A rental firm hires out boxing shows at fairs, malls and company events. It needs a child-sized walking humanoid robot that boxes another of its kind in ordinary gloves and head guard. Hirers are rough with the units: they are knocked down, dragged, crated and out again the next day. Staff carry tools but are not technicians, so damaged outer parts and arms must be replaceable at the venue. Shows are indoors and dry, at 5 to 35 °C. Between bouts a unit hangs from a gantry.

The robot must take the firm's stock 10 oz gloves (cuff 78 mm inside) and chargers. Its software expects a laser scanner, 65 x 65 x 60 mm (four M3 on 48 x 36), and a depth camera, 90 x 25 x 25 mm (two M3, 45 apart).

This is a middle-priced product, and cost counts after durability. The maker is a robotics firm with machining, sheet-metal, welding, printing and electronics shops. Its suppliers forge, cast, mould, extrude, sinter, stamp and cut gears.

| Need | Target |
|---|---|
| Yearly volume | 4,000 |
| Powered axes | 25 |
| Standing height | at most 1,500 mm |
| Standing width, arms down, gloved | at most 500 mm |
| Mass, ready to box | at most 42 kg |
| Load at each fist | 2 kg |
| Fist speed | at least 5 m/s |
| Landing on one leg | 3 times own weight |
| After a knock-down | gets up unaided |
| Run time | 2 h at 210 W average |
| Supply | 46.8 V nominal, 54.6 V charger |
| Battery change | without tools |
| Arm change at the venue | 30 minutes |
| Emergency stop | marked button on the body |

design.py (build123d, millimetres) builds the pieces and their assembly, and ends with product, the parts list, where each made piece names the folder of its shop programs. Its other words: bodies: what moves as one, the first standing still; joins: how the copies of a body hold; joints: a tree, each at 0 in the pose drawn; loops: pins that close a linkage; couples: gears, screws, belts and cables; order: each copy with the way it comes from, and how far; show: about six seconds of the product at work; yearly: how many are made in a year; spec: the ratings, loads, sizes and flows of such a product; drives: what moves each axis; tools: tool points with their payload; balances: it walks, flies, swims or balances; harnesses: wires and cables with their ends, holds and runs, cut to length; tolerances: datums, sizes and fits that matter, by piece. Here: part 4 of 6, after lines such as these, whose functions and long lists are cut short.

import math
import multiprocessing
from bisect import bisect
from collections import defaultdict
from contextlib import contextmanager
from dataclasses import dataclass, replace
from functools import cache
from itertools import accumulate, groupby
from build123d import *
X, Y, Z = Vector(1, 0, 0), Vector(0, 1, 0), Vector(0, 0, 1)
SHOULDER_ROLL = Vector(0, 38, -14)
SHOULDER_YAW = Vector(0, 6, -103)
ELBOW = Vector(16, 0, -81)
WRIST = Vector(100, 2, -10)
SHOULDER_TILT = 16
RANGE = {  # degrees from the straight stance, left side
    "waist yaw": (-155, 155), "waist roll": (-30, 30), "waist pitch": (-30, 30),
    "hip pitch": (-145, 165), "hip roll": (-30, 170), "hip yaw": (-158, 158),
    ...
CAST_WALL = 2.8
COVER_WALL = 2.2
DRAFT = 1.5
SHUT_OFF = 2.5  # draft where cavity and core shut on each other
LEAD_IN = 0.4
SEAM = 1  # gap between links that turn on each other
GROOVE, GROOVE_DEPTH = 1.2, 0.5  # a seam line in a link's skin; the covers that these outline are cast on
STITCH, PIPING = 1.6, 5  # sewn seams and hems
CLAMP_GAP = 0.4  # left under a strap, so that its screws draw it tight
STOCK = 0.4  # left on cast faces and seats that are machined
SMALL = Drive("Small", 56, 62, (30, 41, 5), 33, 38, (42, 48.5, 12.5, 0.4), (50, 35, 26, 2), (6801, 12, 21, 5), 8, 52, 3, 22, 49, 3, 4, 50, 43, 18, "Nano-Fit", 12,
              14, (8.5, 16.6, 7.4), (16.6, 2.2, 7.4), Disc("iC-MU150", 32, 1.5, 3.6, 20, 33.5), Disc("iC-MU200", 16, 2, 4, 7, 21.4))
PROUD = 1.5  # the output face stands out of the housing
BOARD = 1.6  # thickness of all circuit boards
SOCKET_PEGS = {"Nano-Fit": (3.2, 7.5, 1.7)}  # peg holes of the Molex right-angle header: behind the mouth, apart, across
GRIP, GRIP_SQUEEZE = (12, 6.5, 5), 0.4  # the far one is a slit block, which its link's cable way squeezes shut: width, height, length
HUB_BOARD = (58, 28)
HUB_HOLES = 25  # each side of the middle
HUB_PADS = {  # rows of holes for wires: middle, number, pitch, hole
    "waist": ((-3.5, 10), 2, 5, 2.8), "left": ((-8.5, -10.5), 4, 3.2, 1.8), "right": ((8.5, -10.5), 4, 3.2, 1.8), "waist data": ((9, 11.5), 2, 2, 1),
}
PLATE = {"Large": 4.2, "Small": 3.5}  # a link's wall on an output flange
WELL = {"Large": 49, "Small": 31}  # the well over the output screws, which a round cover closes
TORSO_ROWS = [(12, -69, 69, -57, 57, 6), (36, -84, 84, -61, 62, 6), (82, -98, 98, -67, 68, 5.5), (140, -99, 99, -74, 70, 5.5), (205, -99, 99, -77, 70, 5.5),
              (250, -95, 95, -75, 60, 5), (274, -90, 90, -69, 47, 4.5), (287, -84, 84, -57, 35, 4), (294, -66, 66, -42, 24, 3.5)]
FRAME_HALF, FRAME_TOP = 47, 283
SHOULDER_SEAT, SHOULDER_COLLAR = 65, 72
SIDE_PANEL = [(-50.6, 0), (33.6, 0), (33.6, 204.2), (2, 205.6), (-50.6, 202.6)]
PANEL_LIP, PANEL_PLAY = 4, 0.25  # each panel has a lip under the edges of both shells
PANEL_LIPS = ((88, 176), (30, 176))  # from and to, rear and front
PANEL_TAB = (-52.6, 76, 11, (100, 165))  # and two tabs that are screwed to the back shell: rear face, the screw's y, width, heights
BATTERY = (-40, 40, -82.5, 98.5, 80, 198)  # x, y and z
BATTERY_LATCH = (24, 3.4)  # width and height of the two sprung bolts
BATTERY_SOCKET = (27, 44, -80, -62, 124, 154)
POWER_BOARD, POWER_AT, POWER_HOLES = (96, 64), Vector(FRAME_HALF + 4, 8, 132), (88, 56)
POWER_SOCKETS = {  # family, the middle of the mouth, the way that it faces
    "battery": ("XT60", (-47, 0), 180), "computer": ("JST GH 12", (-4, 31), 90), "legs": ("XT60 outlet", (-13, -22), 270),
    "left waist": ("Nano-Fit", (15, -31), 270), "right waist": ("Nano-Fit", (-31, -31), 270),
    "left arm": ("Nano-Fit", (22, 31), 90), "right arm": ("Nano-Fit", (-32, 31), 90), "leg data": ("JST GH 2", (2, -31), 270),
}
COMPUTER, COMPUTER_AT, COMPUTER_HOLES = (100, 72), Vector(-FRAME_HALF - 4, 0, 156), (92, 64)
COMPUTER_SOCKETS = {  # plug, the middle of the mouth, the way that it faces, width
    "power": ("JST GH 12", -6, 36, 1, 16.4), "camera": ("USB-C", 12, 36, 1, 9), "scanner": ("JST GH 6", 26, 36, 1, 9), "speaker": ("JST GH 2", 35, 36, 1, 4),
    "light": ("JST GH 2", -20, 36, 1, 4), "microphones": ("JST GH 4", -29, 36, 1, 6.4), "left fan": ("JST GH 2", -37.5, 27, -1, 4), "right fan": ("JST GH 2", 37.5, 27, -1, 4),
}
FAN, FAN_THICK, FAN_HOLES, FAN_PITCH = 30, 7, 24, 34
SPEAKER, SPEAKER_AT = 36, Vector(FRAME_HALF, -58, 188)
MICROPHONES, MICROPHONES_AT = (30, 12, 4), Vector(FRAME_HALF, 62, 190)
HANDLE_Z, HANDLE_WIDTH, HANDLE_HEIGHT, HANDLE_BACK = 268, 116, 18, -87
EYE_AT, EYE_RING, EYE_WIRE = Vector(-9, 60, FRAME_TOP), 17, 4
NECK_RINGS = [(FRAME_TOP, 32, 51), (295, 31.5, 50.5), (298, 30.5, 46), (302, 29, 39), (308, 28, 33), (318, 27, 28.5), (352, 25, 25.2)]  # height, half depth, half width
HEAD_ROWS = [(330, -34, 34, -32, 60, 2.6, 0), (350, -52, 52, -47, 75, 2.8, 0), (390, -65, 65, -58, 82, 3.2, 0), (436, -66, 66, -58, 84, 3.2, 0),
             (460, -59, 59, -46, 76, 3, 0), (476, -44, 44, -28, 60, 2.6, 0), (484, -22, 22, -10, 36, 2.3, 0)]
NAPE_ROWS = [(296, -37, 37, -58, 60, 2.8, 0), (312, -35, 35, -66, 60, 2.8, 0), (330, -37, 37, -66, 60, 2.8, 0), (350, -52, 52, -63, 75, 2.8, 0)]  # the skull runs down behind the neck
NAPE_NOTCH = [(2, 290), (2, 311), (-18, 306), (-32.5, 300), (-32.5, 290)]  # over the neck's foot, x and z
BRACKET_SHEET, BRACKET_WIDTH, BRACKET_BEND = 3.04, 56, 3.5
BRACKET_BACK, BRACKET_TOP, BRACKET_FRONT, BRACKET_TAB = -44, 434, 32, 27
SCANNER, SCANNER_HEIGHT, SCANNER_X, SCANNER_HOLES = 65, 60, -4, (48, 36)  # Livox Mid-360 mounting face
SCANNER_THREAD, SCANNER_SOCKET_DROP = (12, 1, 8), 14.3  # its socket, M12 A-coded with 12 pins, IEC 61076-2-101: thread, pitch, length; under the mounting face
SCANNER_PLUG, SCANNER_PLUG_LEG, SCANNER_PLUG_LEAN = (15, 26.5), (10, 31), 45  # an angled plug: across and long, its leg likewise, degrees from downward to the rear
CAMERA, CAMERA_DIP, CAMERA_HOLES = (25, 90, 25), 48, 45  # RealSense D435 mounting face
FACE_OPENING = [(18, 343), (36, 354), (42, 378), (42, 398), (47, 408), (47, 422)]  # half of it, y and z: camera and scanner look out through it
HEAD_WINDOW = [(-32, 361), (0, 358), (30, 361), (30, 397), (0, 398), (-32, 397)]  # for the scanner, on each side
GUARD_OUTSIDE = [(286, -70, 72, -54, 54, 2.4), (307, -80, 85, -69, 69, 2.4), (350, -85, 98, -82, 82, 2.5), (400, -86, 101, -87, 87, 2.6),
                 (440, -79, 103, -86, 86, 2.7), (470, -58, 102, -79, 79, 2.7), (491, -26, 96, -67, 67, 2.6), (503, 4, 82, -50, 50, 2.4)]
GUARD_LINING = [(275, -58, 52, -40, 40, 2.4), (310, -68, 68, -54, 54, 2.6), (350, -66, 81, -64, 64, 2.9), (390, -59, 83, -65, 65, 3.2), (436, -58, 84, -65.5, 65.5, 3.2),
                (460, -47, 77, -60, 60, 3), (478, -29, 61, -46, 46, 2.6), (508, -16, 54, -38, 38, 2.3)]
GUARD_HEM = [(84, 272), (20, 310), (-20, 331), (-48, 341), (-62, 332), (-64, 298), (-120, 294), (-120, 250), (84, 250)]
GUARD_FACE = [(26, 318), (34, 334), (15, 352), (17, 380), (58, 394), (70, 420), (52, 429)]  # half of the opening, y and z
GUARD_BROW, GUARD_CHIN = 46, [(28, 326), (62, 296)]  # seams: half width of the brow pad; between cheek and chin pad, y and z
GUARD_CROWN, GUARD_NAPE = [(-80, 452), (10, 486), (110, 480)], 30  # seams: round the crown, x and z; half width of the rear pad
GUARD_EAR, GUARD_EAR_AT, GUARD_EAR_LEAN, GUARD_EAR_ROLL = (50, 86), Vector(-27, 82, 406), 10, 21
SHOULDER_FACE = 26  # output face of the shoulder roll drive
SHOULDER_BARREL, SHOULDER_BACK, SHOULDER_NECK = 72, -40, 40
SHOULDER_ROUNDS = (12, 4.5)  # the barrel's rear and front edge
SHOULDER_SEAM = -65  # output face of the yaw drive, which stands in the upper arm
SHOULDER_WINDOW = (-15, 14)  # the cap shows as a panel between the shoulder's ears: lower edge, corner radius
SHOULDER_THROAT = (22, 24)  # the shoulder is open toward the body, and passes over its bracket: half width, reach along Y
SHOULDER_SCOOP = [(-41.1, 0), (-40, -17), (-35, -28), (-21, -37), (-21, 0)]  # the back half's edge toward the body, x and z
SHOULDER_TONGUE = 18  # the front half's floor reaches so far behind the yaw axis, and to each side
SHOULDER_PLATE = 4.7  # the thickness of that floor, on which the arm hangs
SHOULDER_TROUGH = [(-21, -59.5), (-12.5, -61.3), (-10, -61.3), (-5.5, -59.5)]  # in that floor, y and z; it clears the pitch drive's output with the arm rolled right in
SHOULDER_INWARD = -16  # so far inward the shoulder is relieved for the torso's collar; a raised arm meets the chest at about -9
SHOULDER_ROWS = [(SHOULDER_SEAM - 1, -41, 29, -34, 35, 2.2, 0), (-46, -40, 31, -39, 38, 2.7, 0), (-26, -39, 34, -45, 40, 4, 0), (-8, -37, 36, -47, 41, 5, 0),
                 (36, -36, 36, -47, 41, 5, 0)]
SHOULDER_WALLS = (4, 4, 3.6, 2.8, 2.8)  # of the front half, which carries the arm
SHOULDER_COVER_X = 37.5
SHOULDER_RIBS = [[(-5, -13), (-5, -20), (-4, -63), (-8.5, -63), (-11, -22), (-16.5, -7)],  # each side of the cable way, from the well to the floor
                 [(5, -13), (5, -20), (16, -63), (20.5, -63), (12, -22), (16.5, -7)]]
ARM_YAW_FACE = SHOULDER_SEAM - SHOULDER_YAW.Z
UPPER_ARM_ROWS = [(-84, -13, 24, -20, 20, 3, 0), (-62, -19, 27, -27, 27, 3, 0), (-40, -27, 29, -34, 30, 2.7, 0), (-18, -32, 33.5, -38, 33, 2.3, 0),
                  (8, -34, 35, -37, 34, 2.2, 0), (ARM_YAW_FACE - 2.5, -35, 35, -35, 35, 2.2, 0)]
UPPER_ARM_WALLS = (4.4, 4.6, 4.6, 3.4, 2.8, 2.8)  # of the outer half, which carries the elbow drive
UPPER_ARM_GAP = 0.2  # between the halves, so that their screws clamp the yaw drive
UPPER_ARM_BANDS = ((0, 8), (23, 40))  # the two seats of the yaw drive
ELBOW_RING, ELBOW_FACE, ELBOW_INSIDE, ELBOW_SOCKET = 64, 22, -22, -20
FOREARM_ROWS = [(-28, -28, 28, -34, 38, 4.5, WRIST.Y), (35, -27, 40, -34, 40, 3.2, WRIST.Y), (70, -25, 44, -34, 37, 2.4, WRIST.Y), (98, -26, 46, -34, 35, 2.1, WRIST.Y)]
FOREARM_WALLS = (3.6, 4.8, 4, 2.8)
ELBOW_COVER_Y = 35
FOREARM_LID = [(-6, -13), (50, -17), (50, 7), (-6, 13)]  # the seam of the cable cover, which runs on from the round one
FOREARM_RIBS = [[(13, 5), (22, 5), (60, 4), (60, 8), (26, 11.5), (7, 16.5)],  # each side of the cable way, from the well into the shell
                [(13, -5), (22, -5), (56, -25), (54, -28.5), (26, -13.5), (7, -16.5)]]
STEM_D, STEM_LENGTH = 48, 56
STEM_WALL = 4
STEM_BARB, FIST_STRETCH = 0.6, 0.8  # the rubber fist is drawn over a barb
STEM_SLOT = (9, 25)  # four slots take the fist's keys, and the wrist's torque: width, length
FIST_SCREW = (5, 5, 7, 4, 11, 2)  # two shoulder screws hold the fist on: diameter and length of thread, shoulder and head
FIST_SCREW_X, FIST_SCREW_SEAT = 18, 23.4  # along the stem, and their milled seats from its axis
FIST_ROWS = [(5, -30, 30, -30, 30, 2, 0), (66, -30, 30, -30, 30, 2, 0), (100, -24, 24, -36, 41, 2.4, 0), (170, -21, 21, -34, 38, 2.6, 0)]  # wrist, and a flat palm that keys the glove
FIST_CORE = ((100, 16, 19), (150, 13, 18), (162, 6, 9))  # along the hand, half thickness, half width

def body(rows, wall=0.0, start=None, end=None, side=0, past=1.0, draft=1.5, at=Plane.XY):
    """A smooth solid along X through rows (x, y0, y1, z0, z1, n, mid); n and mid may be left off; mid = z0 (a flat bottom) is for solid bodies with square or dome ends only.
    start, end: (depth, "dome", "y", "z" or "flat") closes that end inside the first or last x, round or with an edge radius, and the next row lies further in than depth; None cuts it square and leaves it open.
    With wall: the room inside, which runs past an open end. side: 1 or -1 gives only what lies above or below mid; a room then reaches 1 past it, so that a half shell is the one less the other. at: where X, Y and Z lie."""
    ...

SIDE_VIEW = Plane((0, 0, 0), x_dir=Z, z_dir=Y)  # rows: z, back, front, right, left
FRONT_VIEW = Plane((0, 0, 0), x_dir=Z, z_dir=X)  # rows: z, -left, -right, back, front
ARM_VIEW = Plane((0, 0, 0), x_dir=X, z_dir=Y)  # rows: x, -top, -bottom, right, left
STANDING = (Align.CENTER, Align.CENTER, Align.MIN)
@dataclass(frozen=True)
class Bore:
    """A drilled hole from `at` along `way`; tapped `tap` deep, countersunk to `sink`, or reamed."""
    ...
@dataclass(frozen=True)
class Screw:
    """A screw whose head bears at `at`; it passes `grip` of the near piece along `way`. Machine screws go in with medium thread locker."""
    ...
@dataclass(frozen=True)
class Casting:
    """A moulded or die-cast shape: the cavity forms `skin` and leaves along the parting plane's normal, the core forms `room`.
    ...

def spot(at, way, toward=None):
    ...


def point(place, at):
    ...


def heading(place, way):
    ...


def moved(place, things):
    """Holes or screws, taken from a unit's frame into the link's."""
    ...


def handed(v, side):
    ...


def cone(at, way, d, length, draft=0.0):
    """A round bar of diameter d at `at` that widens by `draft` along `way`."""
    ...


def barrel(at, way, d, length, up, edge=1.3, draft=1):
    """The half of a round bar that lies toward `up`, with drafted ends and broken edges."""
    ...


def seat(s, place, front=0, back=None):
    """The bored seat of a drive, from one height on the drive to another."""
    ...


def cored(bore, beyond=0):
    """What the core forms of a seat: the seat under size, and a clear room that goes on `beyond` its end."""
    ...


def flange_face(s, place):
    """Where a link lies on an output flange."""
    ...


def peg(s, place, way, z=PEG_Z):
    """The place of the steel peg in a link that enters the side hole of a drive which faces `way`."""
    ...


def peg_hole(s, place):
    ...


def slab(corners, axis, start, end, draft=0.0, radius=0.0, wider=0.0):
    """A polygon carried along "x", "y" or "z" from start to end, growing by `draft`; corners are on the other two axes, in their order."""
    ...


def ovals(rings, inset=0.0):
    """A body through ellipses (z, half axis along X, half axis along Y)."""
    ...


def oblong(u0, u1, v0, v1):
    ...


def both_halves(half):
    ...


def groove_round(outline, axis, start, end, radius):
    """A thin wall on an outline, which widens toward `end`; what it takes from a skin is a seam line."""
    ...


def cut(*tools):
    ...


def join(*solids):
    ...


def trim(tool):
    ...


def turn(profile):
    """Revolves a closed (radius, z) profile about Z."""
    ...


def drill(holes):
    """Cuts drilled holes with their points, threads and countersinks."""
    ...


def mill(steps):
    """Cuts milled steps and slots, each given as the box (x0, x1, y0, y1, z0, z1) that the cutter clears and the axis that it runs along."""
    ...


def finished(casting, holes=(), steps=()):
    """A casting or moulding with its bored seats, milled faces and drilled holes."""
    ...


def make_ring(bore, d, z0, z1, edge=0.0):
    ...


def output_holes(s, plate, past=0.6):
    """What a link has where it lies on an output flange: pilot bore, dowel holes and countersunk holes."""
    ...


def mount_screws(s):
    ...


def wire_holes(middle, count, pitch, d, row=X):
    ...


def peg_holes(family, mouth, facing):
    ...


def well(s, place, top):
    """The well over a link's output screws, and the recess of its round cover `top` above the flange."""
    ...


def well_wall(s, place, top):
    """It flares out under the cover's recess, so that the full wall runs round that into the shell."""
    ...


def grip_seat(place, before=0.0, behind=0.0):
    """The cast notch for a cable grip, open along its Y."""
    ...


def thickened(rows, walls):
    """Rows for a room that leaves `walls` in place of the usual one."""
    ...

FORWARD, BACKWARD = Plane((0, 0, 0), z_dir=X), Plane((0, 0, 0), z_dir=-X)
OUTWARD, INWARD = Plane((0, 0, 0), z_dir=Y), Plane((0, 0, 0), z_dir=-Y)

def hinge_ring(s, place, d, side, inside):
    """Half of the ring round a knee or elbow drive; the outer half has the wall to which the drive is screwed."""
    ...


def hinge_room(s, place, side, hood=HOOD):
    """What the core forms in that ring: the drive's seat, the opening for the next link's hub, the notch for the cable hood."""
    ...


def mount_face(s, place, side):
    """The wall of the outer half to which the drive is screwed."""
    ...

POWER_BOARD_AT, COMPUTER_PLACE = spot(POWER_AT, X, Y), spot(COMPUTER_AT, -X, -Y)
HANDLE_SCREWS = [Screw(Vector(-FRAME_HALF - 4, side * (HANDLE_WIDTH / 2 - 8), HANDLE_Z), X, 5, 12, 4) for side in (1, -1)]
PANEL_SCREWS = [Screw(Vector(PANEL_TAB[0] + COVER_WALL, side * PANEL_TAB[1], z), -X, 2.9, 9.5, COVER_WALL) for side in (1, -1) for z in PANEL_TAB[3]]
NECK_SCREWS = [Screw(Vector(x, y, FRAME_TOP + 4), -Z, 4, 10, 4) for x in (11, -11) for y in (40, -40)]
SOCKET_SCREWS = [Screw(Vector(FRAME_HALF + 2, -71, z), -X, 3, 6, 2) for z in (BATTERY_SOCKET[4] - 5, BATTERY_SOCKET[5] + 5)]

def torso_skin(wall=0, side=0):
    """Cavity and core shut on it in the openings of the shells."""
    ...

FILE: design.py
@cache
def side_panel_casting(side):
    back, y, wide, heights = PANEL_TAB
    hem, rise = TORSO_ROWS[0][0] + 0.15, 60 * math.tan(math.radians(SHUT_OFF))
    lips = [(x, way, low, high) for (x, _), way, (low, high) in zip(SIDE_PANEL, (-1, 1), PANEL_LIPS)]
    with BuildPart() as skin:
        join(torso_skin())
        cut(slab([(-60, 0), (60, 0), (60, hem + rise), (0, hem), (-60, hem + rise)], "y", side * 40, side * 120))
        trim(slab(SIDE_PANEL, "y", side * 45, side * 120, -0.8, wider=-PANEL_PLAY))
        under = torso_skin(COVER_WALL + PANEL_PLAY)
        join(*(under & slab(oblong(x - way * 10, x + way * PANEL_LIP, low, high), "y", side * 45, side * 120, -0.8) for x, way, low, high in lips))
    with BuildPart() as room:
        join(torso_skin(COVER_WALL))
        inside = torso_skin(2 * COVER_WALL)
        cut(*(slab(oblong(x - way * (PANEL_LIP + 1), way * 70, low - 1, high + 1), "y", side * 40, side * 120, 0.8) - inside for x, way, low, high in lips))
        cut(*(slab(oblong(back, back + COVER_WALL, z - wide / 2, z + wide / 2), "y", side * (y - wide / 2), side * 100, 0.6, wider=-0.06) for z in heights))
        if side > 0:
            half, low = BATTERY_LATCH[0] / 2 + 1.4, BATTERY[4] - 1.4
            join(*(slab(window, "y", 40, 120, -0.8) for window in (oblong(BATTERY[0] - 1.4, 50, low, 220), oblong(-half, half, low - BATTERY_LATCH[1], 100))))
    return Casting(skin.part, room.part, (OUTWARD if side > 0 else INWARD).offset(45))


def side_panel_holes(side):
    return [w.clear for w in PANEL_SCREWS if w.at.Y * side > 0]


def make_side_panel(side):
    return finished(side_panel_casting(side), side_panel_holes(side))


@cache
def handle_casting():
    w, z0, z1 = HANDLE_WIDTH / 2, HANDLE_Z - HANDLE_HEIGHT / 2, HANDLE_Z + HANDLE_HEIGHT / 2
    with BuildPart() as skin:
        join(slab(oblong(-w, w, z0, z1), "x", -FRAME_HALF, HANDLE_BACK, -1, 7))
        fillet(skin.edges().group_by(Axis.X)[0], 2)
        cut(*(screw.pocket() for screw in HANDLE_SCREWS))
    with BuildPart() as room:
        join(slab([(-40, 15 - w), (HANDLE_BACK + 7, 17 - w), (HANDLE_BACK + 7, w - 17), (-40, w - 15)], "z", z0 - 1, z1 + 1, radius=5))
    return Casting(skin.part, room.part, BACKWARD.offset(FRAME_HALF))


HANDLE_HOLES = [w.clear for w in HANDLE_SCREWS]


def make_handle():
    return finished(handle_casting(), HANDLE_HOLES)


def make_hoisting_eye():
    with BuildPart() as eye:
        turn([(0, -6), (2.5, -6), (2.5, 0), (5, 0), (5, 12), (3, 15), (0, 15)])
        with Locations((0, 0, 14 + EYE_RING / 2)):
            Torus(EYE_RING / 2, EYE_WIRE / 2, rotation=(90, 0, 0))
    return eye.part


def box_of(sizes, radius=0.0):
    return slab(oblong(*sizes[:2], *sizes[4:]), "y", *sizes[2:4], radius=radius)


CELL, CELL_LENGTH = 21, 70  # 13 in series, 2 in parallel


def make_battery_case():
    """Its face has two finger latches, the power button and four charge lamps."""
    x0, x1, y0, y1, z0, z1 = BATTERY
    middle = (z0 + z1) / 2
    with BuildPart() as case:
        join(box_of(BATTERY, 4))
        cut(box_of((x0 + 3, x1 - 3, y0 + 32, y1 - 12, z0 + 3, z1 - 3)), cone((0, y0 - 1, middle), Y, 6, 40))  # cell room and vent
        cut(box_of((BATTERY_SOCKET[0] - 0.5, 50, y0 - 1, BATTERY_SOCKET[3], BATTERY_SOCKET[4] - 0.5, BATTERY_SOCKET[5] + 0.5)), *battery_blades())
        cut(*(box_of((-14, 14, y1 - 9, y1 + 1, middle + way * 18, middle + way * 42), 3) for way in (1, -1)))
        cut(cone((-18, y1 - 1, middle), Y, 12, 2), *(cone((x, y1 - 1, middle), Y, 3, 2) for x in range(0, 24, 6)))
        join(*(box_of((-12, 12, y1 - 10, y1 - 1, middle + way * 17, middle + way * 24), 1) for way in (1, -1)), cone((-18, y1 - 2, middle), Y, 10, 1.8))
        for z, way in ((z1, 1), (z0, -1)):
            bolt = [(73, -1), (73, 0), (81, BATTERY_LATCH[1]), (83.5, BATTERY_LATCH[1]), (83.5, -1)]
            join(slab([(y, z + way * high) for y, high in bolt], "x", -BATTERY_LATCH[0] / 2, BATTERY_LATCH[0] / 2))
    return case.part


def make_battery_cells():
    """26 cells between their two holders."""
    x0, x1, y0, y1, z0, z1 = BATTERY
    places = [(y0 + 45 + (CELL + 1) * (k % 6), z0 + 15 + (CELL + 1) * (k // 6)) for k in range(26)]
    with BuildPart() as cells:
        join(*(box_of((x, x + 3, y0 + 32, y1 - 12, z0 + 3, z1 - 3)) for x in (x0 + 3, x1 - 6)))
        join(*(cone((x0 + 5, y, z), X, CELL, CELL_LENGTH) for y, z in places))
    return cells.part


def battery_blades():
    return [box_of((30, 37, BATTERY_SOCKET[3] - 1, BATTERY_SOCKET[3] + 7, z, z + 1.2)) for z in (BATTERY_SOCKET[4] + 7, BATTERY_SOCKET[5] - 8)]


def make_battery_socket():
    x0, _, y0, y1, z0, z1 = BATTERY_SOCKET
    with BuildPart() as socket:
        join(box_of((x0, FRAME_HALF, y0, y1, z0, z1)), box_of((FRAME_HALF, FRAME_HALF + 2, y0, y1, z0 - 9, z1 + 9)), *battery_blades())
        drill([w.clear for w in SOCKET_SCREWS])
    return socket.part


def make_board(size, holes, d, others=()):
    with BuildPart() as board:
        with BuildSketch():
            Rectangle(*size)
            with Locations(*holes):
                Circle(d / 2, mode=Mode.SUBTRACT)
        extrude(amount=BOARD)
        drill(others)
    return board.part


def corners(pattern):
    return oblong(-pattern[0] / 2, pattern[0] / 2, -pattern[1] / 2, pattern[1] / 2)


def make_power_board():
    return make_board(POWER_BOARD, corners(POWER_HOLES), 3.2, [h for row in POWER_SOCKETS.values() if row[0] in SOCKET_PEGS for h in peg_holes(*row)])


def make_hub_board():
    return make_board(HUB_BOARD, [(HUB_HOLES, 0), (-HUB_HOLES, 0)], 2.7, [h for row in HUB_PADS.values() for h in wire_holes(*row)])


SINK = (72, 40, 9)
SINK_AT = COMPUTER_PLACE * Pos(0, 0, BOARD + 1.5)
FANS = [Pos(way * FAN_PITCH / 2, 0, SINK[2]) for way in (-1, 1)]
FAN_SCREWS = [Screw(Vector(x, y, FAN_THICK - 3), -Z, 3, 8, FAN_THICK - 3) for x, y in corners((FAN_HOLES, FAN_HOLES))]
SINK_EAR = (7, 2)  # two ears are screwed to the module's standoffs: width, thickness
SINK_EAR_SCREWS = [Screw(Vector(way * (SINK[0] + SINK_EAR[0]) / 2, 0, SINK_EAR[1]), -Z, 2.5, 5, SINK_EAR[1]) for way in (1, -1)]
STANDOFF_SCREWS = moved(COMPUTER_PLACE.inverse() * SINK_AT, SINK_EAR_SCREWS)
SINK_SCREWS = [w for fan in FANS for w in moved(fan, FAN_SCREWS[::2])]


def make_computer():
    """The module with its row of sockets along the upper edge."""
    with BuildPart() as computer:
        join(make_board(COMPUTER, corners(COMPUTER_HOLES), 3.2))
        join(slab(oblong(-40, 40, COMPUTER[1] / 2 - 9, COMPUTER[1] / 2), "z", BOARD, BOARD + 6), slab(corners((24, 24)), "z", BOARD, BOARD + 1.5))
        cut(*(slab(oblong(u - w / 2, u + w / 2, v - way * 3, v + way), "z", BOARD + 0.8, BOARD + 5.2) for _, u, v, way, w in COMPUTER_SOCKETS.values()))
        join(*(w.boss(2, 0, 0) for w in STANDOFF_SCREWS))
        drill([w.tapped for w in STANDOFF_SCREWS])
    return computer.part


def make_heat_sink():
    with BuildPart() as sink:
        Box(*SINK, align=STANDING)
        with Locations((0, 0, 2)), GridLocations(4, 0, 17, 1):
            Box(2.8, SINK[1], SINK[2], align=STANDING, mode=Mode.SUBTRACT)
        join(*(w.boss(SINK[2] - 1, 0, 0) for w in SINK_SCREWS))
        join(slab(corners((SINK[0] + 2 * SINK_EAR[0], SINK_EAR[0])), "z", 0, SINK_EAR[1]))
        drill([w.tapped for w in SINK_SCREWS] + [w.clear for w in SINK_EAR_SCREWS])
    return sink.part


def make_fan():
    with BuildPart() as fan:
        with BuildSketch():
            RectangleRounded(FAN, FAN, 3)
            Circle(FAN / 2 - 1, mode=Mode.SUBTRACT)
            Circle(FAN / 4)
            with PolarLocations(0.37 * FAN, 7):
                Rectangle(0.29 * FAN, 1.2, rotation=20)
        extrude(amount=FAN_THICK)
        cut(*(w.pocket(4) for w in FAN_SCREWS))
        drill([w.clear for w in FAN_SCREWS])
    return fan.part


def make_speaker():
    r = SPEAKER / 2
    with BuildPart() as speaker:
        turn([(0, 0), (r - 6, 0), (r - 6, 6), (r, 10), (r, 12), (r - 2, 12), (5, 9), (0, 10)])
    return speaker.part


def make_microphones():
    with BuildPart() as array:
        Box(*MICROPHONES, align=STANDING)
        with Locations((0, 0, MICROPHONES[2])), GridLocations(7, 0, 4, 1):
            Cylinder(2, 1.5, align=STANDING)
    return array.part


# ================================================================ neck and head
NECK_TOP = NECK_RINGS[-1][0]
CAMERA_TAB = Pos(BRACKET_FRONT, 0, BRACKET_TOP) * Rot(0, CAMERA_DIP - 90, 0)  # its underside
CAMERA_AT = CAMERA_TAB * Pos(BRACKET_TAB - CAMERA[0] / 2, 0, 0)
SCANNER_AT = Pos(SCANNER_X, 0, BRACKET_TOP)
SCANNER_SOCKET = spot((0, -SCANNER / 2, -SCANNER_SOCKET_DROP), -Y, heading(Rot(0, SCANNER_PLUG_LEAN, 0), -Z))
SCANNER_PLUG_AT = SCANNER_AT * SCANNER_SOCKET * Pos(Z)  # its nut stops a millimetre short of the case
SCANNER_LEAD = spot((SCANNER_PLUG_LEG[1], 0, SCANNER_PLUG[1] - SCANNER_PLUG_LEG[0] / 2 - 1.5), X, Y)  # where the wires leave the plug
CAMERA_SOCKET = spot((-CAMERA[0] / 2, 37, -12), -X, Z)
BRACKET_SCREWS = [Screw(Vector(x, y, NECK_TOP + BRACKET_SHEET), -Z, 3, 8, BRACKET_SHEET) for x, y in ((-18, 0), (9, 16), (9, -16))]
SCANNER_SCREWS = [Screw(Vector(x, y, BRACKET_SHEET), -Z, 3, 8, BRACKET_SHEET) for x, y in corners(SCANNER_HOLES)]
CAMERA_SCREWS = [Screw(Vector(0, side * CAMERA_HOLES / 2, BRACKET_SHEET), -Z, 3, 6, BRACKET_SHEET) for side in (1, -1)]
SKULL_SCREWS = [Screw(Vector(BRACKET_BACK - 2.8, y, z), X, 3, 6, 2.8) for y in (18, -18) for z in (386, 420)]
VISOR_SCREWS = [Screw(Vector(-2.5, y, z), X, 2.2, 9.5, 2.5) for y, z in both_halves([(39, 350), (53, 440)])]  # clear of the scanner's plug
NECK_BORE = 24


@cache
def neck_casting():
    with BuildPart() as skin:
        join(ovals(NECK_RINGS))
        cut(*(w.pocket() for w in NECK_SCREWS))
    with BuildPart() as room:
        join(ovals([(z - 3, *sizes) for z, *sizes in NECK_RINGS[:-1]] + [(NECK_TOP - 6, *NECK_RINGS[-1][1:])], CAST_WALL))
        cut(*(w.tower(2.6, 4) for w in NECK_SCREWS))
        join(cone(Z * (NECK_TOP - 7), Z, NECK_BORE + 0.5, 8, -2))
    return Casting(skin.part, room.part, Plane.XY.offset(FRAME_TOP))


NECK_HOLES = [w.clear for w in NECK_SCREWS] + [w.tapped_through for w in BRACKET_SCREWS]


def make_neck():
    return finished(neck_casting(), NECK_HOLES)


BRACKET_LINE = [(17, NECK_TOP + BRACKET_SHEET / 2), (BRACKET_BACK + BRACKET_SHEET / 2, NECK_TOP + BRACKET_SHEET / 2),  # the middle of the sheet, x and z
                (BRACKET_BACK + BRACKET_SHEET / 2, BRACKET_TOP + BRACKET_SHEET / 2),
                (BRACKET_FRONT - BRACKET_SHEET / 2 * math.tan(math.radians(45 - CAMERA_DIP / 2)), BRACKET_TOP + BRACKET_SHEET / 2),
                tuple(point(CAMERA_TAB, (BRACKET_TAB, 0, BRACKET_SHEET / 2)))[::2]]
BRACKET_HOLES = [Bore(Z * (NECK_TOP + BRACKET_SHEET), -Z, NECK_BORE, BRACKET_SHEET + 0.3),
                 *(w.clear for w in BRACKET_SCREWS + moved(SCANNER_AT, SCANNER_SCREWS) + moved(CAMERA_AT, CAMERA_SCREWS))]
BRACKET_THREADS = [w.tapped for w in SKULL_SCREWS]


def make_sensor_bracket():
    with BuildPart() as bracket:
        with BuildLine(Plane.XZ) as middle:
            FilletPolyline(*BRACKET_LINE, radius=BRACKET_BEND + BRACKET_SHEET / 2)
        with BuildSketch(Plane((BRACKET_LINE[0][0], 0, BRACKET_LINE[0][1]), x_dir=Y, z_dir=X)):
            Rectangle(BRACKET_WIDTH, BRACKET_SHEET)
        sweep(path=middle.wire())
        drill(BRACKET_HOLES + BRACKET_THREADS)
    return bracket.part


def make_scanner():
    """It hangs upside down from z = 0."""
    with BuildPart() as scanner:
        join(slab(corners((SCANNER, SCANNER)), "z", 0, -32, radius=8), cone(Z * -32, -Z, 50, 6))
        with Locations((0, 0, 22 - SCANNER_HEIGHT)):
            Sphere(22)
        join(SCANNER_SOCKET * make_ring(8.4, SCANNER_THREAD[0], 0, SCANNER_THREAD[2]))
        drill([w.tapped for w in SCANNER_SCREWS])
    return scanner.part


def make_scanner_plug():
    """The mouth of its coupling nut is z = 0, and its leg points along X."""
    (d, length), (thread, _, socket) = SCANNER_PLUG, SCANNER_THREAD
    with BuildPart() as plug:
        turn([(0, socket - 1), (thread / 2, socket - 1), (thread / 2, 0), (d / 2, 0), (d / 2, 10), (d / 2 - 1, 10), (d / 2 - 1, length - 1), (d / 2 - 2, length), (0, length)])
        join(cone(SCANNER_LEAD.position, -X, *SCANNER_PLUG_LEG))
    return plug.part


def make_camera():
    with BuildPart() as camera:
        join(slab(corners(CAMERA), "z", 0, -CAMERA[2], radius=12))
        cut(*(cone((0, y, -CAMERA[2]), Z, 9, 1) for y in (-32, -17, 3, 32)), CAMERA_SOCKET * slab(corners((8.6, 2.8)), "z", 2, -6.5))
        drill([w.tapped for w in CAMERA_SCREWS])
    return camera.part


LIGHT_AT, LIGHT_END = Vector(57, 0, 405), Vector(0, 49, -14)  # it spans the face, behind the camera's field
LIGHT_POSTS = [handed(LIGHT_END, side) for side in (1, -1)]


def make_face_light():
    """A bowed light bar."""
    with BuildPart() as light:
        with BuildSketch(Plane.YZ):
            SlotArc(Edge.make_three_point_arc((-LIGHT_END.Y, LIGHT_END.Z), (0, 0), (LIGHT_END.Y, LIGHT_END.Z)), 7)
        extrude(amount=-4)
    return light.part


@cache
def head_casting(way):
    """The visor (way 1) and the skull behind it."""
    rows = HEAD_ROWS if way > 0 else NAPE_ROWS + HEAD_ROWS[2:]
    bottom, top = rows[0][0], rows[-1][0]
    with BuildPart() as skin:
        join(body(rows, side=way, at=FRONT_VIEW))
        trim(slab(oblong(-90, 90, bottom + 0.1, top - 0.1), "x", -way, way * 100, -1))
        if way < 0:
            cut(*(w.pocket() for w in SKULL_SCREWS + VISOR_SCREWS))
    with BuildPart() as room:
        join(body(rows, COVER_WALL, side=way, at=FRONT_VIEW))
        trim(slab(oblong(-90, 90, bottom + COVER_WALL, top - COVER_WALL), "x", -2 * way, way * 100, -1))
        join(cone(Z * (bottom - 1), Z, 54.5, 6) if way > 0 else slab(NAPE_NOTCH, "y", -60, 60), slab(HEAD_WINDOW, "y", -80, 80, radius=8))
        if way > 0:
            join(slab(both_halves(FACE_OPENING), "x", 45, 100, -1, 8))
            cut(*(w.boss(90, draft=0.6) for w in VISOR_SCREWS), *(cone(LIGHT_AT + post, X, 4, 30, 1) for post in LIGHT_POSTS))
            join(*(w.pilot() for w in VISOR_SCREWS))
        else:
            cut(*(w.tower(1.4, 0) for w in SKULL_SCREWS), *(w.tower(1.4) for w in VISOR_SCREWS))
            join(*(cone(w.joint + w.way, -w.way, w.d + 0.6, 5, -1) for w in SKULL_SCREWS + VISOR_SCREWS))
    return Casting(skin.part, room.part, FORWARD if way > 0 else BACKWARD)


def make_head_shell(way):
    return finished(head_casting(way))

def make_head_guard():
    """Padded brow, cheeks and chin; open at the crown, with a ring and a strap over each ear."""
    with BuildPart() as guard:
        join(body(GUARD_OUTSIDE, draft=0, at=SIDE_VIEW))
        floor = body(GUARD_OUTSIDE, STITCH, draft=0, at=SIDE_VIEW)
        seams = [oblong(GUARD_BROW, GUARD_BROW + STITCH, 420, 510), GUARD_CHIN + [(y, z + 2 * STITCH) for y, z in reversed(GUARD_CHIN)]]
        cut(*(slab([(side * y, z) for y, z in seam], "x", 20, 120) - floor for seam in seams for side in (1, -1)))
        cut(slab(GUARD_CROWN + [(x, z + STITCH) for x, z in reversed(GUARD_CROWN)], "y", -120, 120) - floor)
        cut(*(slab(oblong(side * GUARD_NAPE, side * (GUARD_NAPE + STITCH), 300, GUARD_CROWN[0][1] - 2), "x", -40, -120) - floor for side in (1, -1)))
        join(body(GUARD_OUTSIDE, -STITCH, past=0, draft=0, at=SIDE_VIEW) & slab(GUARD_HEM, "y", -120, 120, radius=12, wider=PIPING))
        for side in (1, -1):
            ear = Pos(handed(GUARD_EAR_AT, side)) * Rot(0, -GUARD_EAR_LEAN, side * 12) * spot((0, 0, 0), Y * side, X)
            rings = [(-GUARD_EAR_ROLL, 1), (4, 1), (9, 0.8), (12, 0.35)]
            for way, mode in ((1, Mode.ADD), (-1, Mode.SUBTRACT)):
                wires = [Pos(0, 0, z + (way < 0) * 0.1) * Wire([Edge.make_ellipse(*((d + way * full * GUARD_EAR_ROLL) / 2 for d in GUARD_EAR))]) for z, full in rings]
                add(ear * Solid.make_loft(wires, ruled=True), mode=mode, clean=False)
            join(ear * slab([(-40, -8), (-32, 14), (32, 14), (40, -8)], "y", -10, 10, radius=4))
        cut(body(GUARD_LINING, draft=0, at=SIDE_VIEW))
        cut(slab(GUARD_HEM, "y", -120, 120, radius=12), slab(both_halves(GUARD_FACE), "x", 40, 120, radius=9))
    return guard.part


# ================================================================ shoulder bracket: drawn about the roll axis
SHOULDER_OUTPUT = spot(-SHOULDER_ROLL, Y, -Z)
ARM_ROLL_DRIVE = spot(X * SHOULDER_FACE, X, -Y)
YOKE_SCREWS = [Screw(Vector(x, 6, z), -Y, 2.5, 12, 6) for x in (-20, 14) for z in (31.3, -31.3)]
YOKE_ROOMS = ((SHOULDER_BACK + 2.4, -24.4, (9.6, 2)), (-15.6, 9.6, (2, 2)))  # beside the two seats: from, to, edge radii
YOKE_WINDOW = oblong(-34.6, -26.4, -5, 5)  # toward the body, for the roll drive's plug
YOKE_GRIP = spot((-14.5, -30.25, 13), -X, Z)
YOKE_SEAT, YOKE_PEG = seat(SMALL, ARM_ROLL_DRIVE, back=-54), peg(SMALL, ARM_ROLL_DRIVE, -Y)


def drum(d, x0, x1, rounds):
    """A bar along X with rounded edges."""
    face = Face(Wire.make_polygon(oblong(x0, x1, 0, d / 2)))
    for x, radius in zip((x0, x1), rounds):
        face = face.fillet_2d(radius, [face.vertices().sort_by_distance((x, d / 2, 0))[0]])
    return Solid.revolve(face, 360, Axis.X).rotate(Axis.X, 90)


@cache
def yoke_casting(side):
    """The bracket on the pitch drive (side -1) and its cap, which clamp the roll drive."""
    up, face = Y * side, SHOULDER_OUTPUT.position

    def half(d, x0, x1, rounds, start):
        return drum(d, x0 - 0.05, x1 + 0.05, rounds) & slab(oblong(x0, x1, -60, 60), "y", start, side * 60, -1)

    with BuildPart() as skin:
        join(half(SHOULDER_BARREL, SHOULDER_BACK, SHOULDER_FACE - SEAM, SHOULDER_ROUNDS, CLAMP_GAP * (side > 0)))
        if side > 0:
            cut(*(w.pocket() for w in YOKE_SCREWS))
            cut(*(w.notch(Z * math.copysign(1.3, w.at.Z), 2) for w in YOKE_SCREWS))
        else:
            join(cone(face, Y, SHOULDER_NECK, -face.Y - 3, 2))
    with BuildPart() as room:
        join(*(core.rotate(Axis.X, side * 90) for core in cored(YOKE_SEAT)))
        join(*(half(SHOULDER_BARREL - 4.6, *sizes, 0).translate(up * -0.5) for sizes in YOKE_ROOMS))
        if side < 0:
            join(cone(face + Y * PLATE["Small"], Y, WELL["Small"], 40, 1))  # output screws
            join(slab([(-33, -3), (-10, -3), (-10, 15), (-22, 15), (-33, 11)], "y", -31.5, 1, 1))  # cable way
            join(slab(YOKE_WINDOW, "y", -40, -20, SHUT_OFF, 1.5))
            cut(*(YOKE_GRIP * slab(oblong(way * 5.4, way * 8.4, -0.6, 2.2), "y", 1.6, -8, DRAFT) for way in (1, -1)))  # two cheeks squeeze the cable grip
            join(grip_seat(YOKE_GRIP))
    return Casting(skin.part, room.part, OUTWARD.offset(CLAMP_GAP) if side > 0 else INWARD, [YOKE_SEAT], [flange_face(SMALL, SHOULDER_OUTPUT)] * (side < 0))


def yoke_holes(side):
    if side > 0:
        return [w.clear for w in YOKE_SCREWS]
    return moved(SHOULDER_OUTPUT, output_holes(SMALL, PLATE["Small"])) + [w.tapped for w in YOKE_SCREWS] + [peg_hole(SMALL, YOKE_PEG)]


def make_yoke(side):
    return finished(yoke_casting(side), yoke_holes(side))


# ================================================================ shoulder
ARM_ROLL_OUTPUT = spot(X * SHOULDER_FACE, X, Y)
ARM_OUTPUT = spot((0, SHOULDER_YAW.Y, SHOULDER_SEAM), Z, X)
SHOULDER_FLOOR = {1: SHOULDER_SEAM + SHOULDER_PLATE - 0.1, -1: SHOULDER_SEAM + PLATE["Small"] - 0.1}
SHOULDER_SCREWS = [Screw(Vector(-6, y, z), X, 2.5, 12, 6) for y, z in ((32.5, -28), (31, -56))]
SHOULDER_WEBS = {1: [oblong(w.at.Y, 50, w.at.Z - 1.8, w.at.Z + 1.8) for w in SHOULDER_SCREWS[:1]],  # from the bosses to wall and floor; one boss stands free for a cable tie
                 -1: [oblong(w.at.Y - inward, 50, w.at.Z - down, w.at.Z + 3.2) for w, inward, down in zip(SHOULDER_SCREWS, (0, 1.6), (3.2, 8))]}
SHOULDER_GRIP = spot((SHOULDER_COVER_X - 1.4 - GRIP[1] / 2, 0, -18.5), -Z, Y)
ARM_PLUG = Vector(0, 32, -42)  # the middle of the plug pair in the arm's cable
ROLLED_IN = (Pos(SHOULDER_ROLL) * Rot(SHOULDER_INWARD - SHOULDER_TILT, 0, 0)).inverse()  # the pitch drive's face, with the arm rolled inward
SHOULDER_STEPS = [(-24, 42, -54, 54, SHOULDER_SEAM - 2, SHOULDER_SEAM, "y")]


@cache
def shoulder_casting(way):
    """A fork round the bracket's barrel. Its front half has the ear on the roll drive and the floor on the yaw drive; the back half closes it."""
    shape = dict(end=(SHOULDER_BARREL / 2, "z"), side=way, at=FRONT_VIEW)
    (sill, corner), (throat, reach), rear, r, y = SHOULDER_WINDOW, SHOULDER_THROAT, SHOULDER_BACK - SEAM, SHOULDER_TONGUE, SHOULDER_YAW.Y
    under, floor = SHOULDER_SEAM - 2 * STOCK * (way > 0), SHOULDER_FLOOR[way]
    tongue = slab(oblong(-60, 60, under, floor), "x", 0, -30, -0.7) & slab([(r, y - r - 1), (r, y + r + 1), (-r, y + r - 1), (-r, y - r + 1)], "z", -70, -50, radius=12)
    tongue -= slab(SHOULDER_TROUGH, "x", 0, -30, 0.7)
    with BuildPart() as skin:
        join(body(SHOULDER_ROWS, **shape))
        trim(slab(oblong(-60, 60, under, 50), "x", 0, way * 60, -0.7))
        if way > 0:
            join(tongue)
        cut(*(well(SMALL, ARM_ROLL_OUTPUT, SHOULDER_COVER_X - SHOULDER_FACE) if way > 0 else (w.pocket() for w in SHOULDER_SCREWS)))
    with BuildPart() as room:
        join(body(thickened(SHOULDER_ROWS, SHOULDER_WALLS), CAST_WALL, **shape) if way > 0 else body(SHOULDER_ROWS, COVER_WALL, **shape))
        if way > 0:
            cut(*(slab(rib, "x", throat + 0.5, 50, DRAFT) for rib in SHOULDER_RIBS))
        join(slab(oblong(-60, reach, -70, 0), "x", -way, way * throat, -1))
        cut(slab(oblong(-70, 60, -80, floor), "x", 0, way * 60, 0.7), slab(oblong(-70, 60, -80, floor), "x", 0, -2 * way))
        cut(*(w.boss() if way > 0 else w.tower(1.6) for w in SHOULDER_SCREWS))
        cut(*(slab(web, "x", -2 * way, way * 60, 1) for web in SHOULDER_WEBS[way]))
        join(drum(SHOULDER_BARREL + 2 * SEAM, rear + 0.1, SHOULDER_FACE - 0.1, [radius + SEAM for radius in SHOULDER_ROUNDS]))
        join(cone(X * -way, X * way, SHOULDER_BARREL + 2 * SEAM + 1.1, 21.5 if way > 0 else 28.5, -1.4 if way > 0 else -1.05))  # draft
        join(slab([(rear, 60), (rear, sill + 1.5), (0, sill), (SHOULDER_FACE, sill + 1), (SHOULDER_FACE, 60)], "y", -50, 50, radius=corner))
        join(ROLLED_IN * barrel((-0.3 * way, -0.3, 0), -Y, SHOULDER_COLLAR + SEAM, 30, X * way))  # the torso's collar comes in here
        if way > 0:
            join(cone(ARM_ROLL_OUTPUT.position, -X, flange_face(SMALL, ARM_ROLL_OUTPUT).d, 1))  # the ear is flat over the whole flange
            cut(well_wall(SMALL, ARM_ROLL_OUTPUT, SHOULDER_COVER_X - SHOULDER_FACE))
            join(slab(SHOULDER_TROUGH, "x", 0, r + 1, -0.7))
            join(slab(oblong(-6, 6, -24, -13.8), "x", 20, SHOULDER_GRIP.position.X + GRIP[1] / 2, -1))  # cable way
        else:
            join(slab(oblong(y - r - 0.6, y + r + 0.6, -70, -58), "x", 1, -r - 0.5, -DRAFT))  # the tongue lies here
            join(slab(SHOULDER_SCOOP, "y", -50, -20))
    if way > 0:
        return Casting(skin.part, room.part, FORWARD, faces=[flange_face(SMALL, ARM_ROLL_OUTPUT)], tongue=tongue)
    return Casting(skin.part, room.part, BACKWARD)


def shoulder_holes(way):
    if way < 0:
        return [w.clear for w in SHOULDER_SCREWS]
    return moved(ARM_ROLL_OUTPUT, output_holes(SMALL, PLATE["Small"])) + moved(ARM_OUTPUT, output_holes(SMALL, SHOULDER_PLATE)) + [w.tapped for w in SHOULDER_SCREWS]


def make_shoulder(way):
    return finished(shoulder_casting(way), shoulder_holes(way), SHOULDER_STEPS * (way > 0))


# ================================================================ upper arm
ARM_YAW_DRIVE = spot(Z * ARM_YAW_FACE, Z, -Y)
ARM_YAW_SEAT, ARM_YAW_PEG = seat(SMALL, ARM_YAW_DRIVE, back=-40), peg(SMALL, ARM_YAW_DRIVE, Y)
ARM_CLAMP_SCREWS = [Screw(Vector(x, -6, 28.5), Y, 2.5, 12, 6) for x in (31, -31)]
ELBOW_DRIVE = spot(ELBOW + Y * ELBOW_FACE, Y, heading(Rot(0, ELBOW_SOCKET, 0), Z))
UPPER_ARM_SCREWS = [Screw(Vector(-19, -5, -31), Y, 3, 12, 5), Screw(Vector(-15, 5, -44), -Y, 3, 12, 5), *ARM_CLAMP_SCREWS]
UPPER_ARM_SEAM = (12, -52)  # down the outer side: x, and its lower end
FOLDED = Pos(ELBOW) * Rot(0, RANGE["elbow"][0], 0)  # the forearm at full flexion


@cache
def upper_arm_casting(side):
    """A sleeve that clamps the yaw drive, and the ring round the elbow drive."""
    wall_y = ELBOW_FACE + SMALL.screw - PROUD
    with BuildPart() as skin:
        join(body(UPPER_ARM_ROWS, side=side, at=SIDE_VIEW), hinge_ring(SMALL, ELBOW_DRIVE, ELBOW_RING, side, ELBOW_INSIDE))
        trim(slab(oblong(-60, 60, -130, UPPER_ARM_ROWS[-1][0] - 0.1), "y", -side, side * 60, -0.7))
        if side > 0:
            x, end = UPPER_ARM_SEAM
            cut(slab(oblong(x, x + GROOVE, end, 50), "y", wall_y, 40, 0.6) - body(UPPER_ARM_ROWS, GROOVE_DEPTH, side=side, at=SIDE_VIEW))
            cut(cone((ELBOW.X, wall_y, ELBOW.Z), Y, ELBOW_RING - 2, 14, 35))  # the forearm's ear turns here
        else:
            cut(*(w.notch(X * math.copysign(1.5, w.at.X), 0.5) for w in ARM_CLAMP_SCREWS), slab(oblong(-60, 60, -130, 50), "y", 1, -UPPER_ARM_GAP))
        cut(*(w.pocket() for w in UPPER_ARM_SCREWS if w.at.Y * side > 0))
    with BuildPart() as room:
        join(body(thickened(UPPER_ARM_ROWS, UPPER_ARM_WALLS) if side > 0 else UPPER_ARM_ROWS, CAST_WALL, side=side, at=SIDE_VIEW))
        cut(*(slab(oblong(-60, 60, *band), "y", -2 * side, side * 60, 1) for band in UPPER_ARM_BANDS), cone((ELBOW.X, wall_y - SMALL.screw, ELBOW.Z), Y, ELBOW_RING + 1, 16, 35))
        cut(*(w.tower(1.6) if w.at.Y * side > 0 else w.boss() for w in UPPER_ARM_SCREWS[:2]))
        if side > 0:
            x, _, z = UPPER_ARM_SCREWS[1].at
            cut(slab(oblong(-40, x, z - 2.4, z + 2.4), "y", -2, 60, 1))  # a web ties this boss to the wall
        join(*cored(ARM_YAW_SEAT, 23), *hinge_room(SMALL, ELBOW_DRIVE, side))
        join(FOLDED * barrel((WRIST.X - SMALL.length - 1.5, -side * 0.3, WRIST.Z), X, SMALL.d + 4.6, 60, Y * side))  # the wrist drive comes in here
        join(slab(oblong(22, 45, -26, -10), "y", -side, side * 9, -2))
        join(slab([(-30, -66), (-30, -104), (6, -122), (10, -90)], "y", -side, side * 14, -2))  # the black drive shows behind the elbow
    return Casting(skin.part, room.part, OUTWARD if side > 0 else INWARD.offset(UPPER_ARM_GAP), [ARM_YAW_SEAT], mount_face(SMALL, ELBOW_DRIVE, side))


def upper_arm_holes(side):
    own = [w.clear for w in UPPER_ARM_SCREWS + moved(ELBOW_DRIVE, mount_screws(SMALL)) if w.at.Y * side > 0]
    keys = [peg_hole(SMALL, ARM_YAW_PEG)] * (side > 0)
    return own + keys + [w.tapped for w in UPPER_ARM_SCREWS if w.at.Y * side < 0]


def make_upper_arm(side):
    return finished(upper_arm_casting(side), upper_arm_holes(side))


# ================================================================ forearm and hand
ELBOW_OUTPUT = spot(Y * ELBOW_FACE, Y, Z)
WRIST_DRIVE = spot(WRIST, X, Y)
WRIST_OUTPUT = spot((0, 0, 0), X, Y)
WRIST_SCREWS = [Screw(Vector(x, WRIST.Y - 6, WRIST.Z + z), Y, 2.5, 12, 6) for x, z in ((91, 31.5), (91, -31.5), (78, -31.5))]
WRIST_STRAP = (72, 98)
ELBOW_GRIP = spot((18.5, ELBOW_COVER_Y - 1.5 - GRIP[1] / 2, 0), X, Z)
WRIST_SEAT, WRIST_PEG = seat(SMALL, WRIST_DRIVE, back=-30), peg(SMALL, WRIST_DRIVE, Y)


@cache
def forearm_casting():
    shape = dict(start=(28, "z"), side=1, at=ARM_VIEW)
    clear_y = ELBOW_FACE + SMALL.screw - PROUD + SEAM
    with BuildPart() as skin:
        join(body(FOREARM_ROWS, **shape))
        trim(slab(oblong(-60, WRIST_STRAP[1] - 0.1, -70, 70), "y", 0, 60, -0.7))
        cut(groove_round(FOREARM_LID, "y", 30, 45, 8) - body(FOREARM_ROWS, GROOVE_DEPTH, **shape))
        cut(*well(SMALL, ELBOW_OUTPUT, ELBOW_COVER_Y - ELBOW_FACE))
    with BuildPart() as room:
        join(body(thickened(FOREARM_ROWS, FOREARM_WALLS), CAST_WALL, **shape))
        cut(slab(oblong(WRIST_STRAP[0] + 2, 110, -70, 70), "y", 0, 60, 1))  # seat of the wrist drive
        cut(*(slab(rib, "y", clear_y + 0.3, 60, DRAFT) for rib in FOREARM_RIBS))
        join(cone(Y * clear_y, -Y, ELBOW_RING + 2 * SEAM, 30, 1), slab([(-40, -60), (0, -60), (20, 0), (26, 14), (60, 40), (-40, 40)], "y", clear_y, 0, 1))
        join(*cored(WRIST_SEAT, 33), FOLDED.inverse() * cone((1, 0, -58), Z, 64, 60, 4))  # the upper arm comes in here
        cut(well_wall(SMALL, ELBOW_OUTPUT, ELBOW_COVER_Y - ELBOW_FACE))
        join(slab(oblong(13.8, 24, -6, 6), "y", 15, ELBOW_GRIP.position.Y + GRIP[1] / 2, -1))  # cable way
    return Casting(skin.part, room.part, OUTWARD.offset(WRIST.Y), [WRIST_SEAT], [flange_face(SMALL, ELBOW_OUTPUT)])


FOREARM_HOLES = moved(ELBOW_OUTPUT, output_holes(SMALL, PLATE["Small"])) + [w.tapped for w in WRIST_SCREWS] + [peg_hole(SMALL, WRIST_PEG)]


def make_forearm():
    return finished(forearm_casting(), FOREARM_HOLES)


@cache
def wrist_strap_casting():
    y = WRIST.Y - CLAMP_GAP
    with BuildPart() as skin:
        join(barrel((WRIST_STRAP[0], WRIST.Y, WRIST.Z), X, SMALL.d + 6, WRIST_STRAP[1] - WRIST_STRAP[0], -Y), *(cone(w.joint, -w.way, 8, w.grip, -3) for w in WRIST_SCREWS))
        cut(slab(oblong(0, 120, -70, 70), "y", y, 10), *(w.pocket() for w in WRIST_SCREWS))
    with BuildPart() as room:
        join(*cored(WRIST_SEAT))
    return Casting(skin.part, room.part, INWARD.offset(-y), [WRIST_SEAT])


WRIST_STRAP_HOLES = [w.clear for w in WRIST_SCREWS]


def make_wrist_strap():
    return finished(wrist_strap_casting(), WRIST_STRAP_HOLES)


BARB = [(STEM_D / 2, STEM_LENGTH - 6), (STEM_D / 2 + STEM_BARB, STEM_LENGTH - 5.4), (STEM_D / 2 + STEM_BARB, STEM_LENGTH - 4), (STEM_D / 2 - 0.6, STEM_LENGTH)]
STEM_PROFILE = [(SMALL.pilot / 2 + LEAD_IN, 0), (STEM_D / 2 - 0.6, 0), (STEM_D / 2, 0.6), *BARB, (STEM_D / 2 - STEM_WALL, STEM_LENGTH), (STEM_D / 2 - STEM_WALL, PLATE["Small"]),
                (SMALL.pilot / 2, PLATE["Small"]), (SMALL.pilot / 2, LEAD_IN)]
FIST_SCREWS = [spot((FIST_SCREW_X, side * FIST_SCREW_SEAT, 0), Y * side) for side in (1, -1)]
STEM_HOLES = output_holes(SMALL, PLATE["Small"])[1:] + [Bore(Vector(way * FIST_SCREW_SEAT, 0, FIST_SCREW_X), X * -way, FIST_SCREW[0], STEM_WALL + 4, tap=STEM_WALL + 2) for way in (1, -1)]
STEM_SLOTS = [(-STEM_SLOT[0] / 2, STEM_SLOT[0] / 2, -31, 31, STEM_LENGTH - STEM_SLOT[1], STEM_LENGTH + 0.5, "y"),
              (-31, 31, -STEM_SLOT[0] / 2, STEM_SLOT[0] / 2, STEM_LENGTH - STEM_SLOT[1], STEM_LENGTH + 0.5, "x")]
STEM_SEATS = [(*sorted((way * FIST_SCREW_SEAT, way * (STEM_D / 2 + 1))), -12, 12, FIST_SCREW_X - 4, FIST_SCREW_X + 4, "y") for way in (1, -1)]


def make_hand_stem():
    with BuildPart() as stem:
        turn(STEM_PROFILE)
        mill(STEM_SLOTS + STEM_SEATS)
        drill(STEM_HOLES)
    return stem.part


@cache
def fist_casting():
    """A split mould forms wrist and palm, and the holes for the screws; the core draws out of the wrist, and leaves the four keys."""
    _, _, shoulder, grip, head, _ = FIST_SCREW
    start, bore, inner = FIST_ROWS[0][0] - 1, [(z, r - FIST_STRETCH / 2) for r, z in BARB], STEM_D / 2 - STEM_WALL
    key = slab(oblong(inner - 0.5, STEM_D, -STEM_SLOT[0] / 2, STEM_SLOT[0] / 2), "x", STEM_LENGTH, STEM_LENGTH - STEM_SLOT[1] + 1, -0.5)
    with BuildPart() as skin:
        join(body(FIST_ROWS, end=(27, "dome"), draft=0))
        cut(*(place * hole for place in FIST_SCREWS for hole in (cone(Z * -2, Z, shoulder - 0.2, 10, 1), cone(Z * grip, Z, head + 0.5, 10, 3))))
    with BuildPart() as room:
        with BuildSketch():
            Polygon((start, 0), (start, bore[0][1]), *bore, (STEM_LENGTH, 0), align=None)
        revolve(axis=Axis.X)
        cut(*(key.rotate(Axis.X, a) for a in range(0, 360, 90)))
        join(WRIST_OUTPUT * ovals([(STEM_LENGTH - 1, inner - 1, inner - 0.6), *FIST_CORE]))
    return Casting(skin.part, room.part, OUTWARD)


def make_fist():
    return finished(fist_casting())


def make_fist_screw():
    """Its shoulder bears at z = 0, so that it is tightened on the stem and not on the rubber."""
    d, length, shoulder, grip, head, high = FIST_SCREW
    with BuildPart() as screw:
        turn([(0, -length), (d / 2, -length), (d / 2, 0), (shoulder / 2, 0), (shoulder / 2, grip), (head / 2, grip), (head / 2, grip + high), (0, grip + high)])
        with BuildSketch(Plane.XY.offset(grip + high)):
            RegularPolygon(1.5, 6, major_radius=False)
        extrude(amount=-3, mode=Mode.SUBTRACT)
    return screw.part


def stitched(rows, bands, **ends):
    """A padded body with sewn seams."""
    floor = body(rows, STITCH, draft=0, **ends)
    return body(rows, draft=0, **ends) - [band - floor for band in bands]
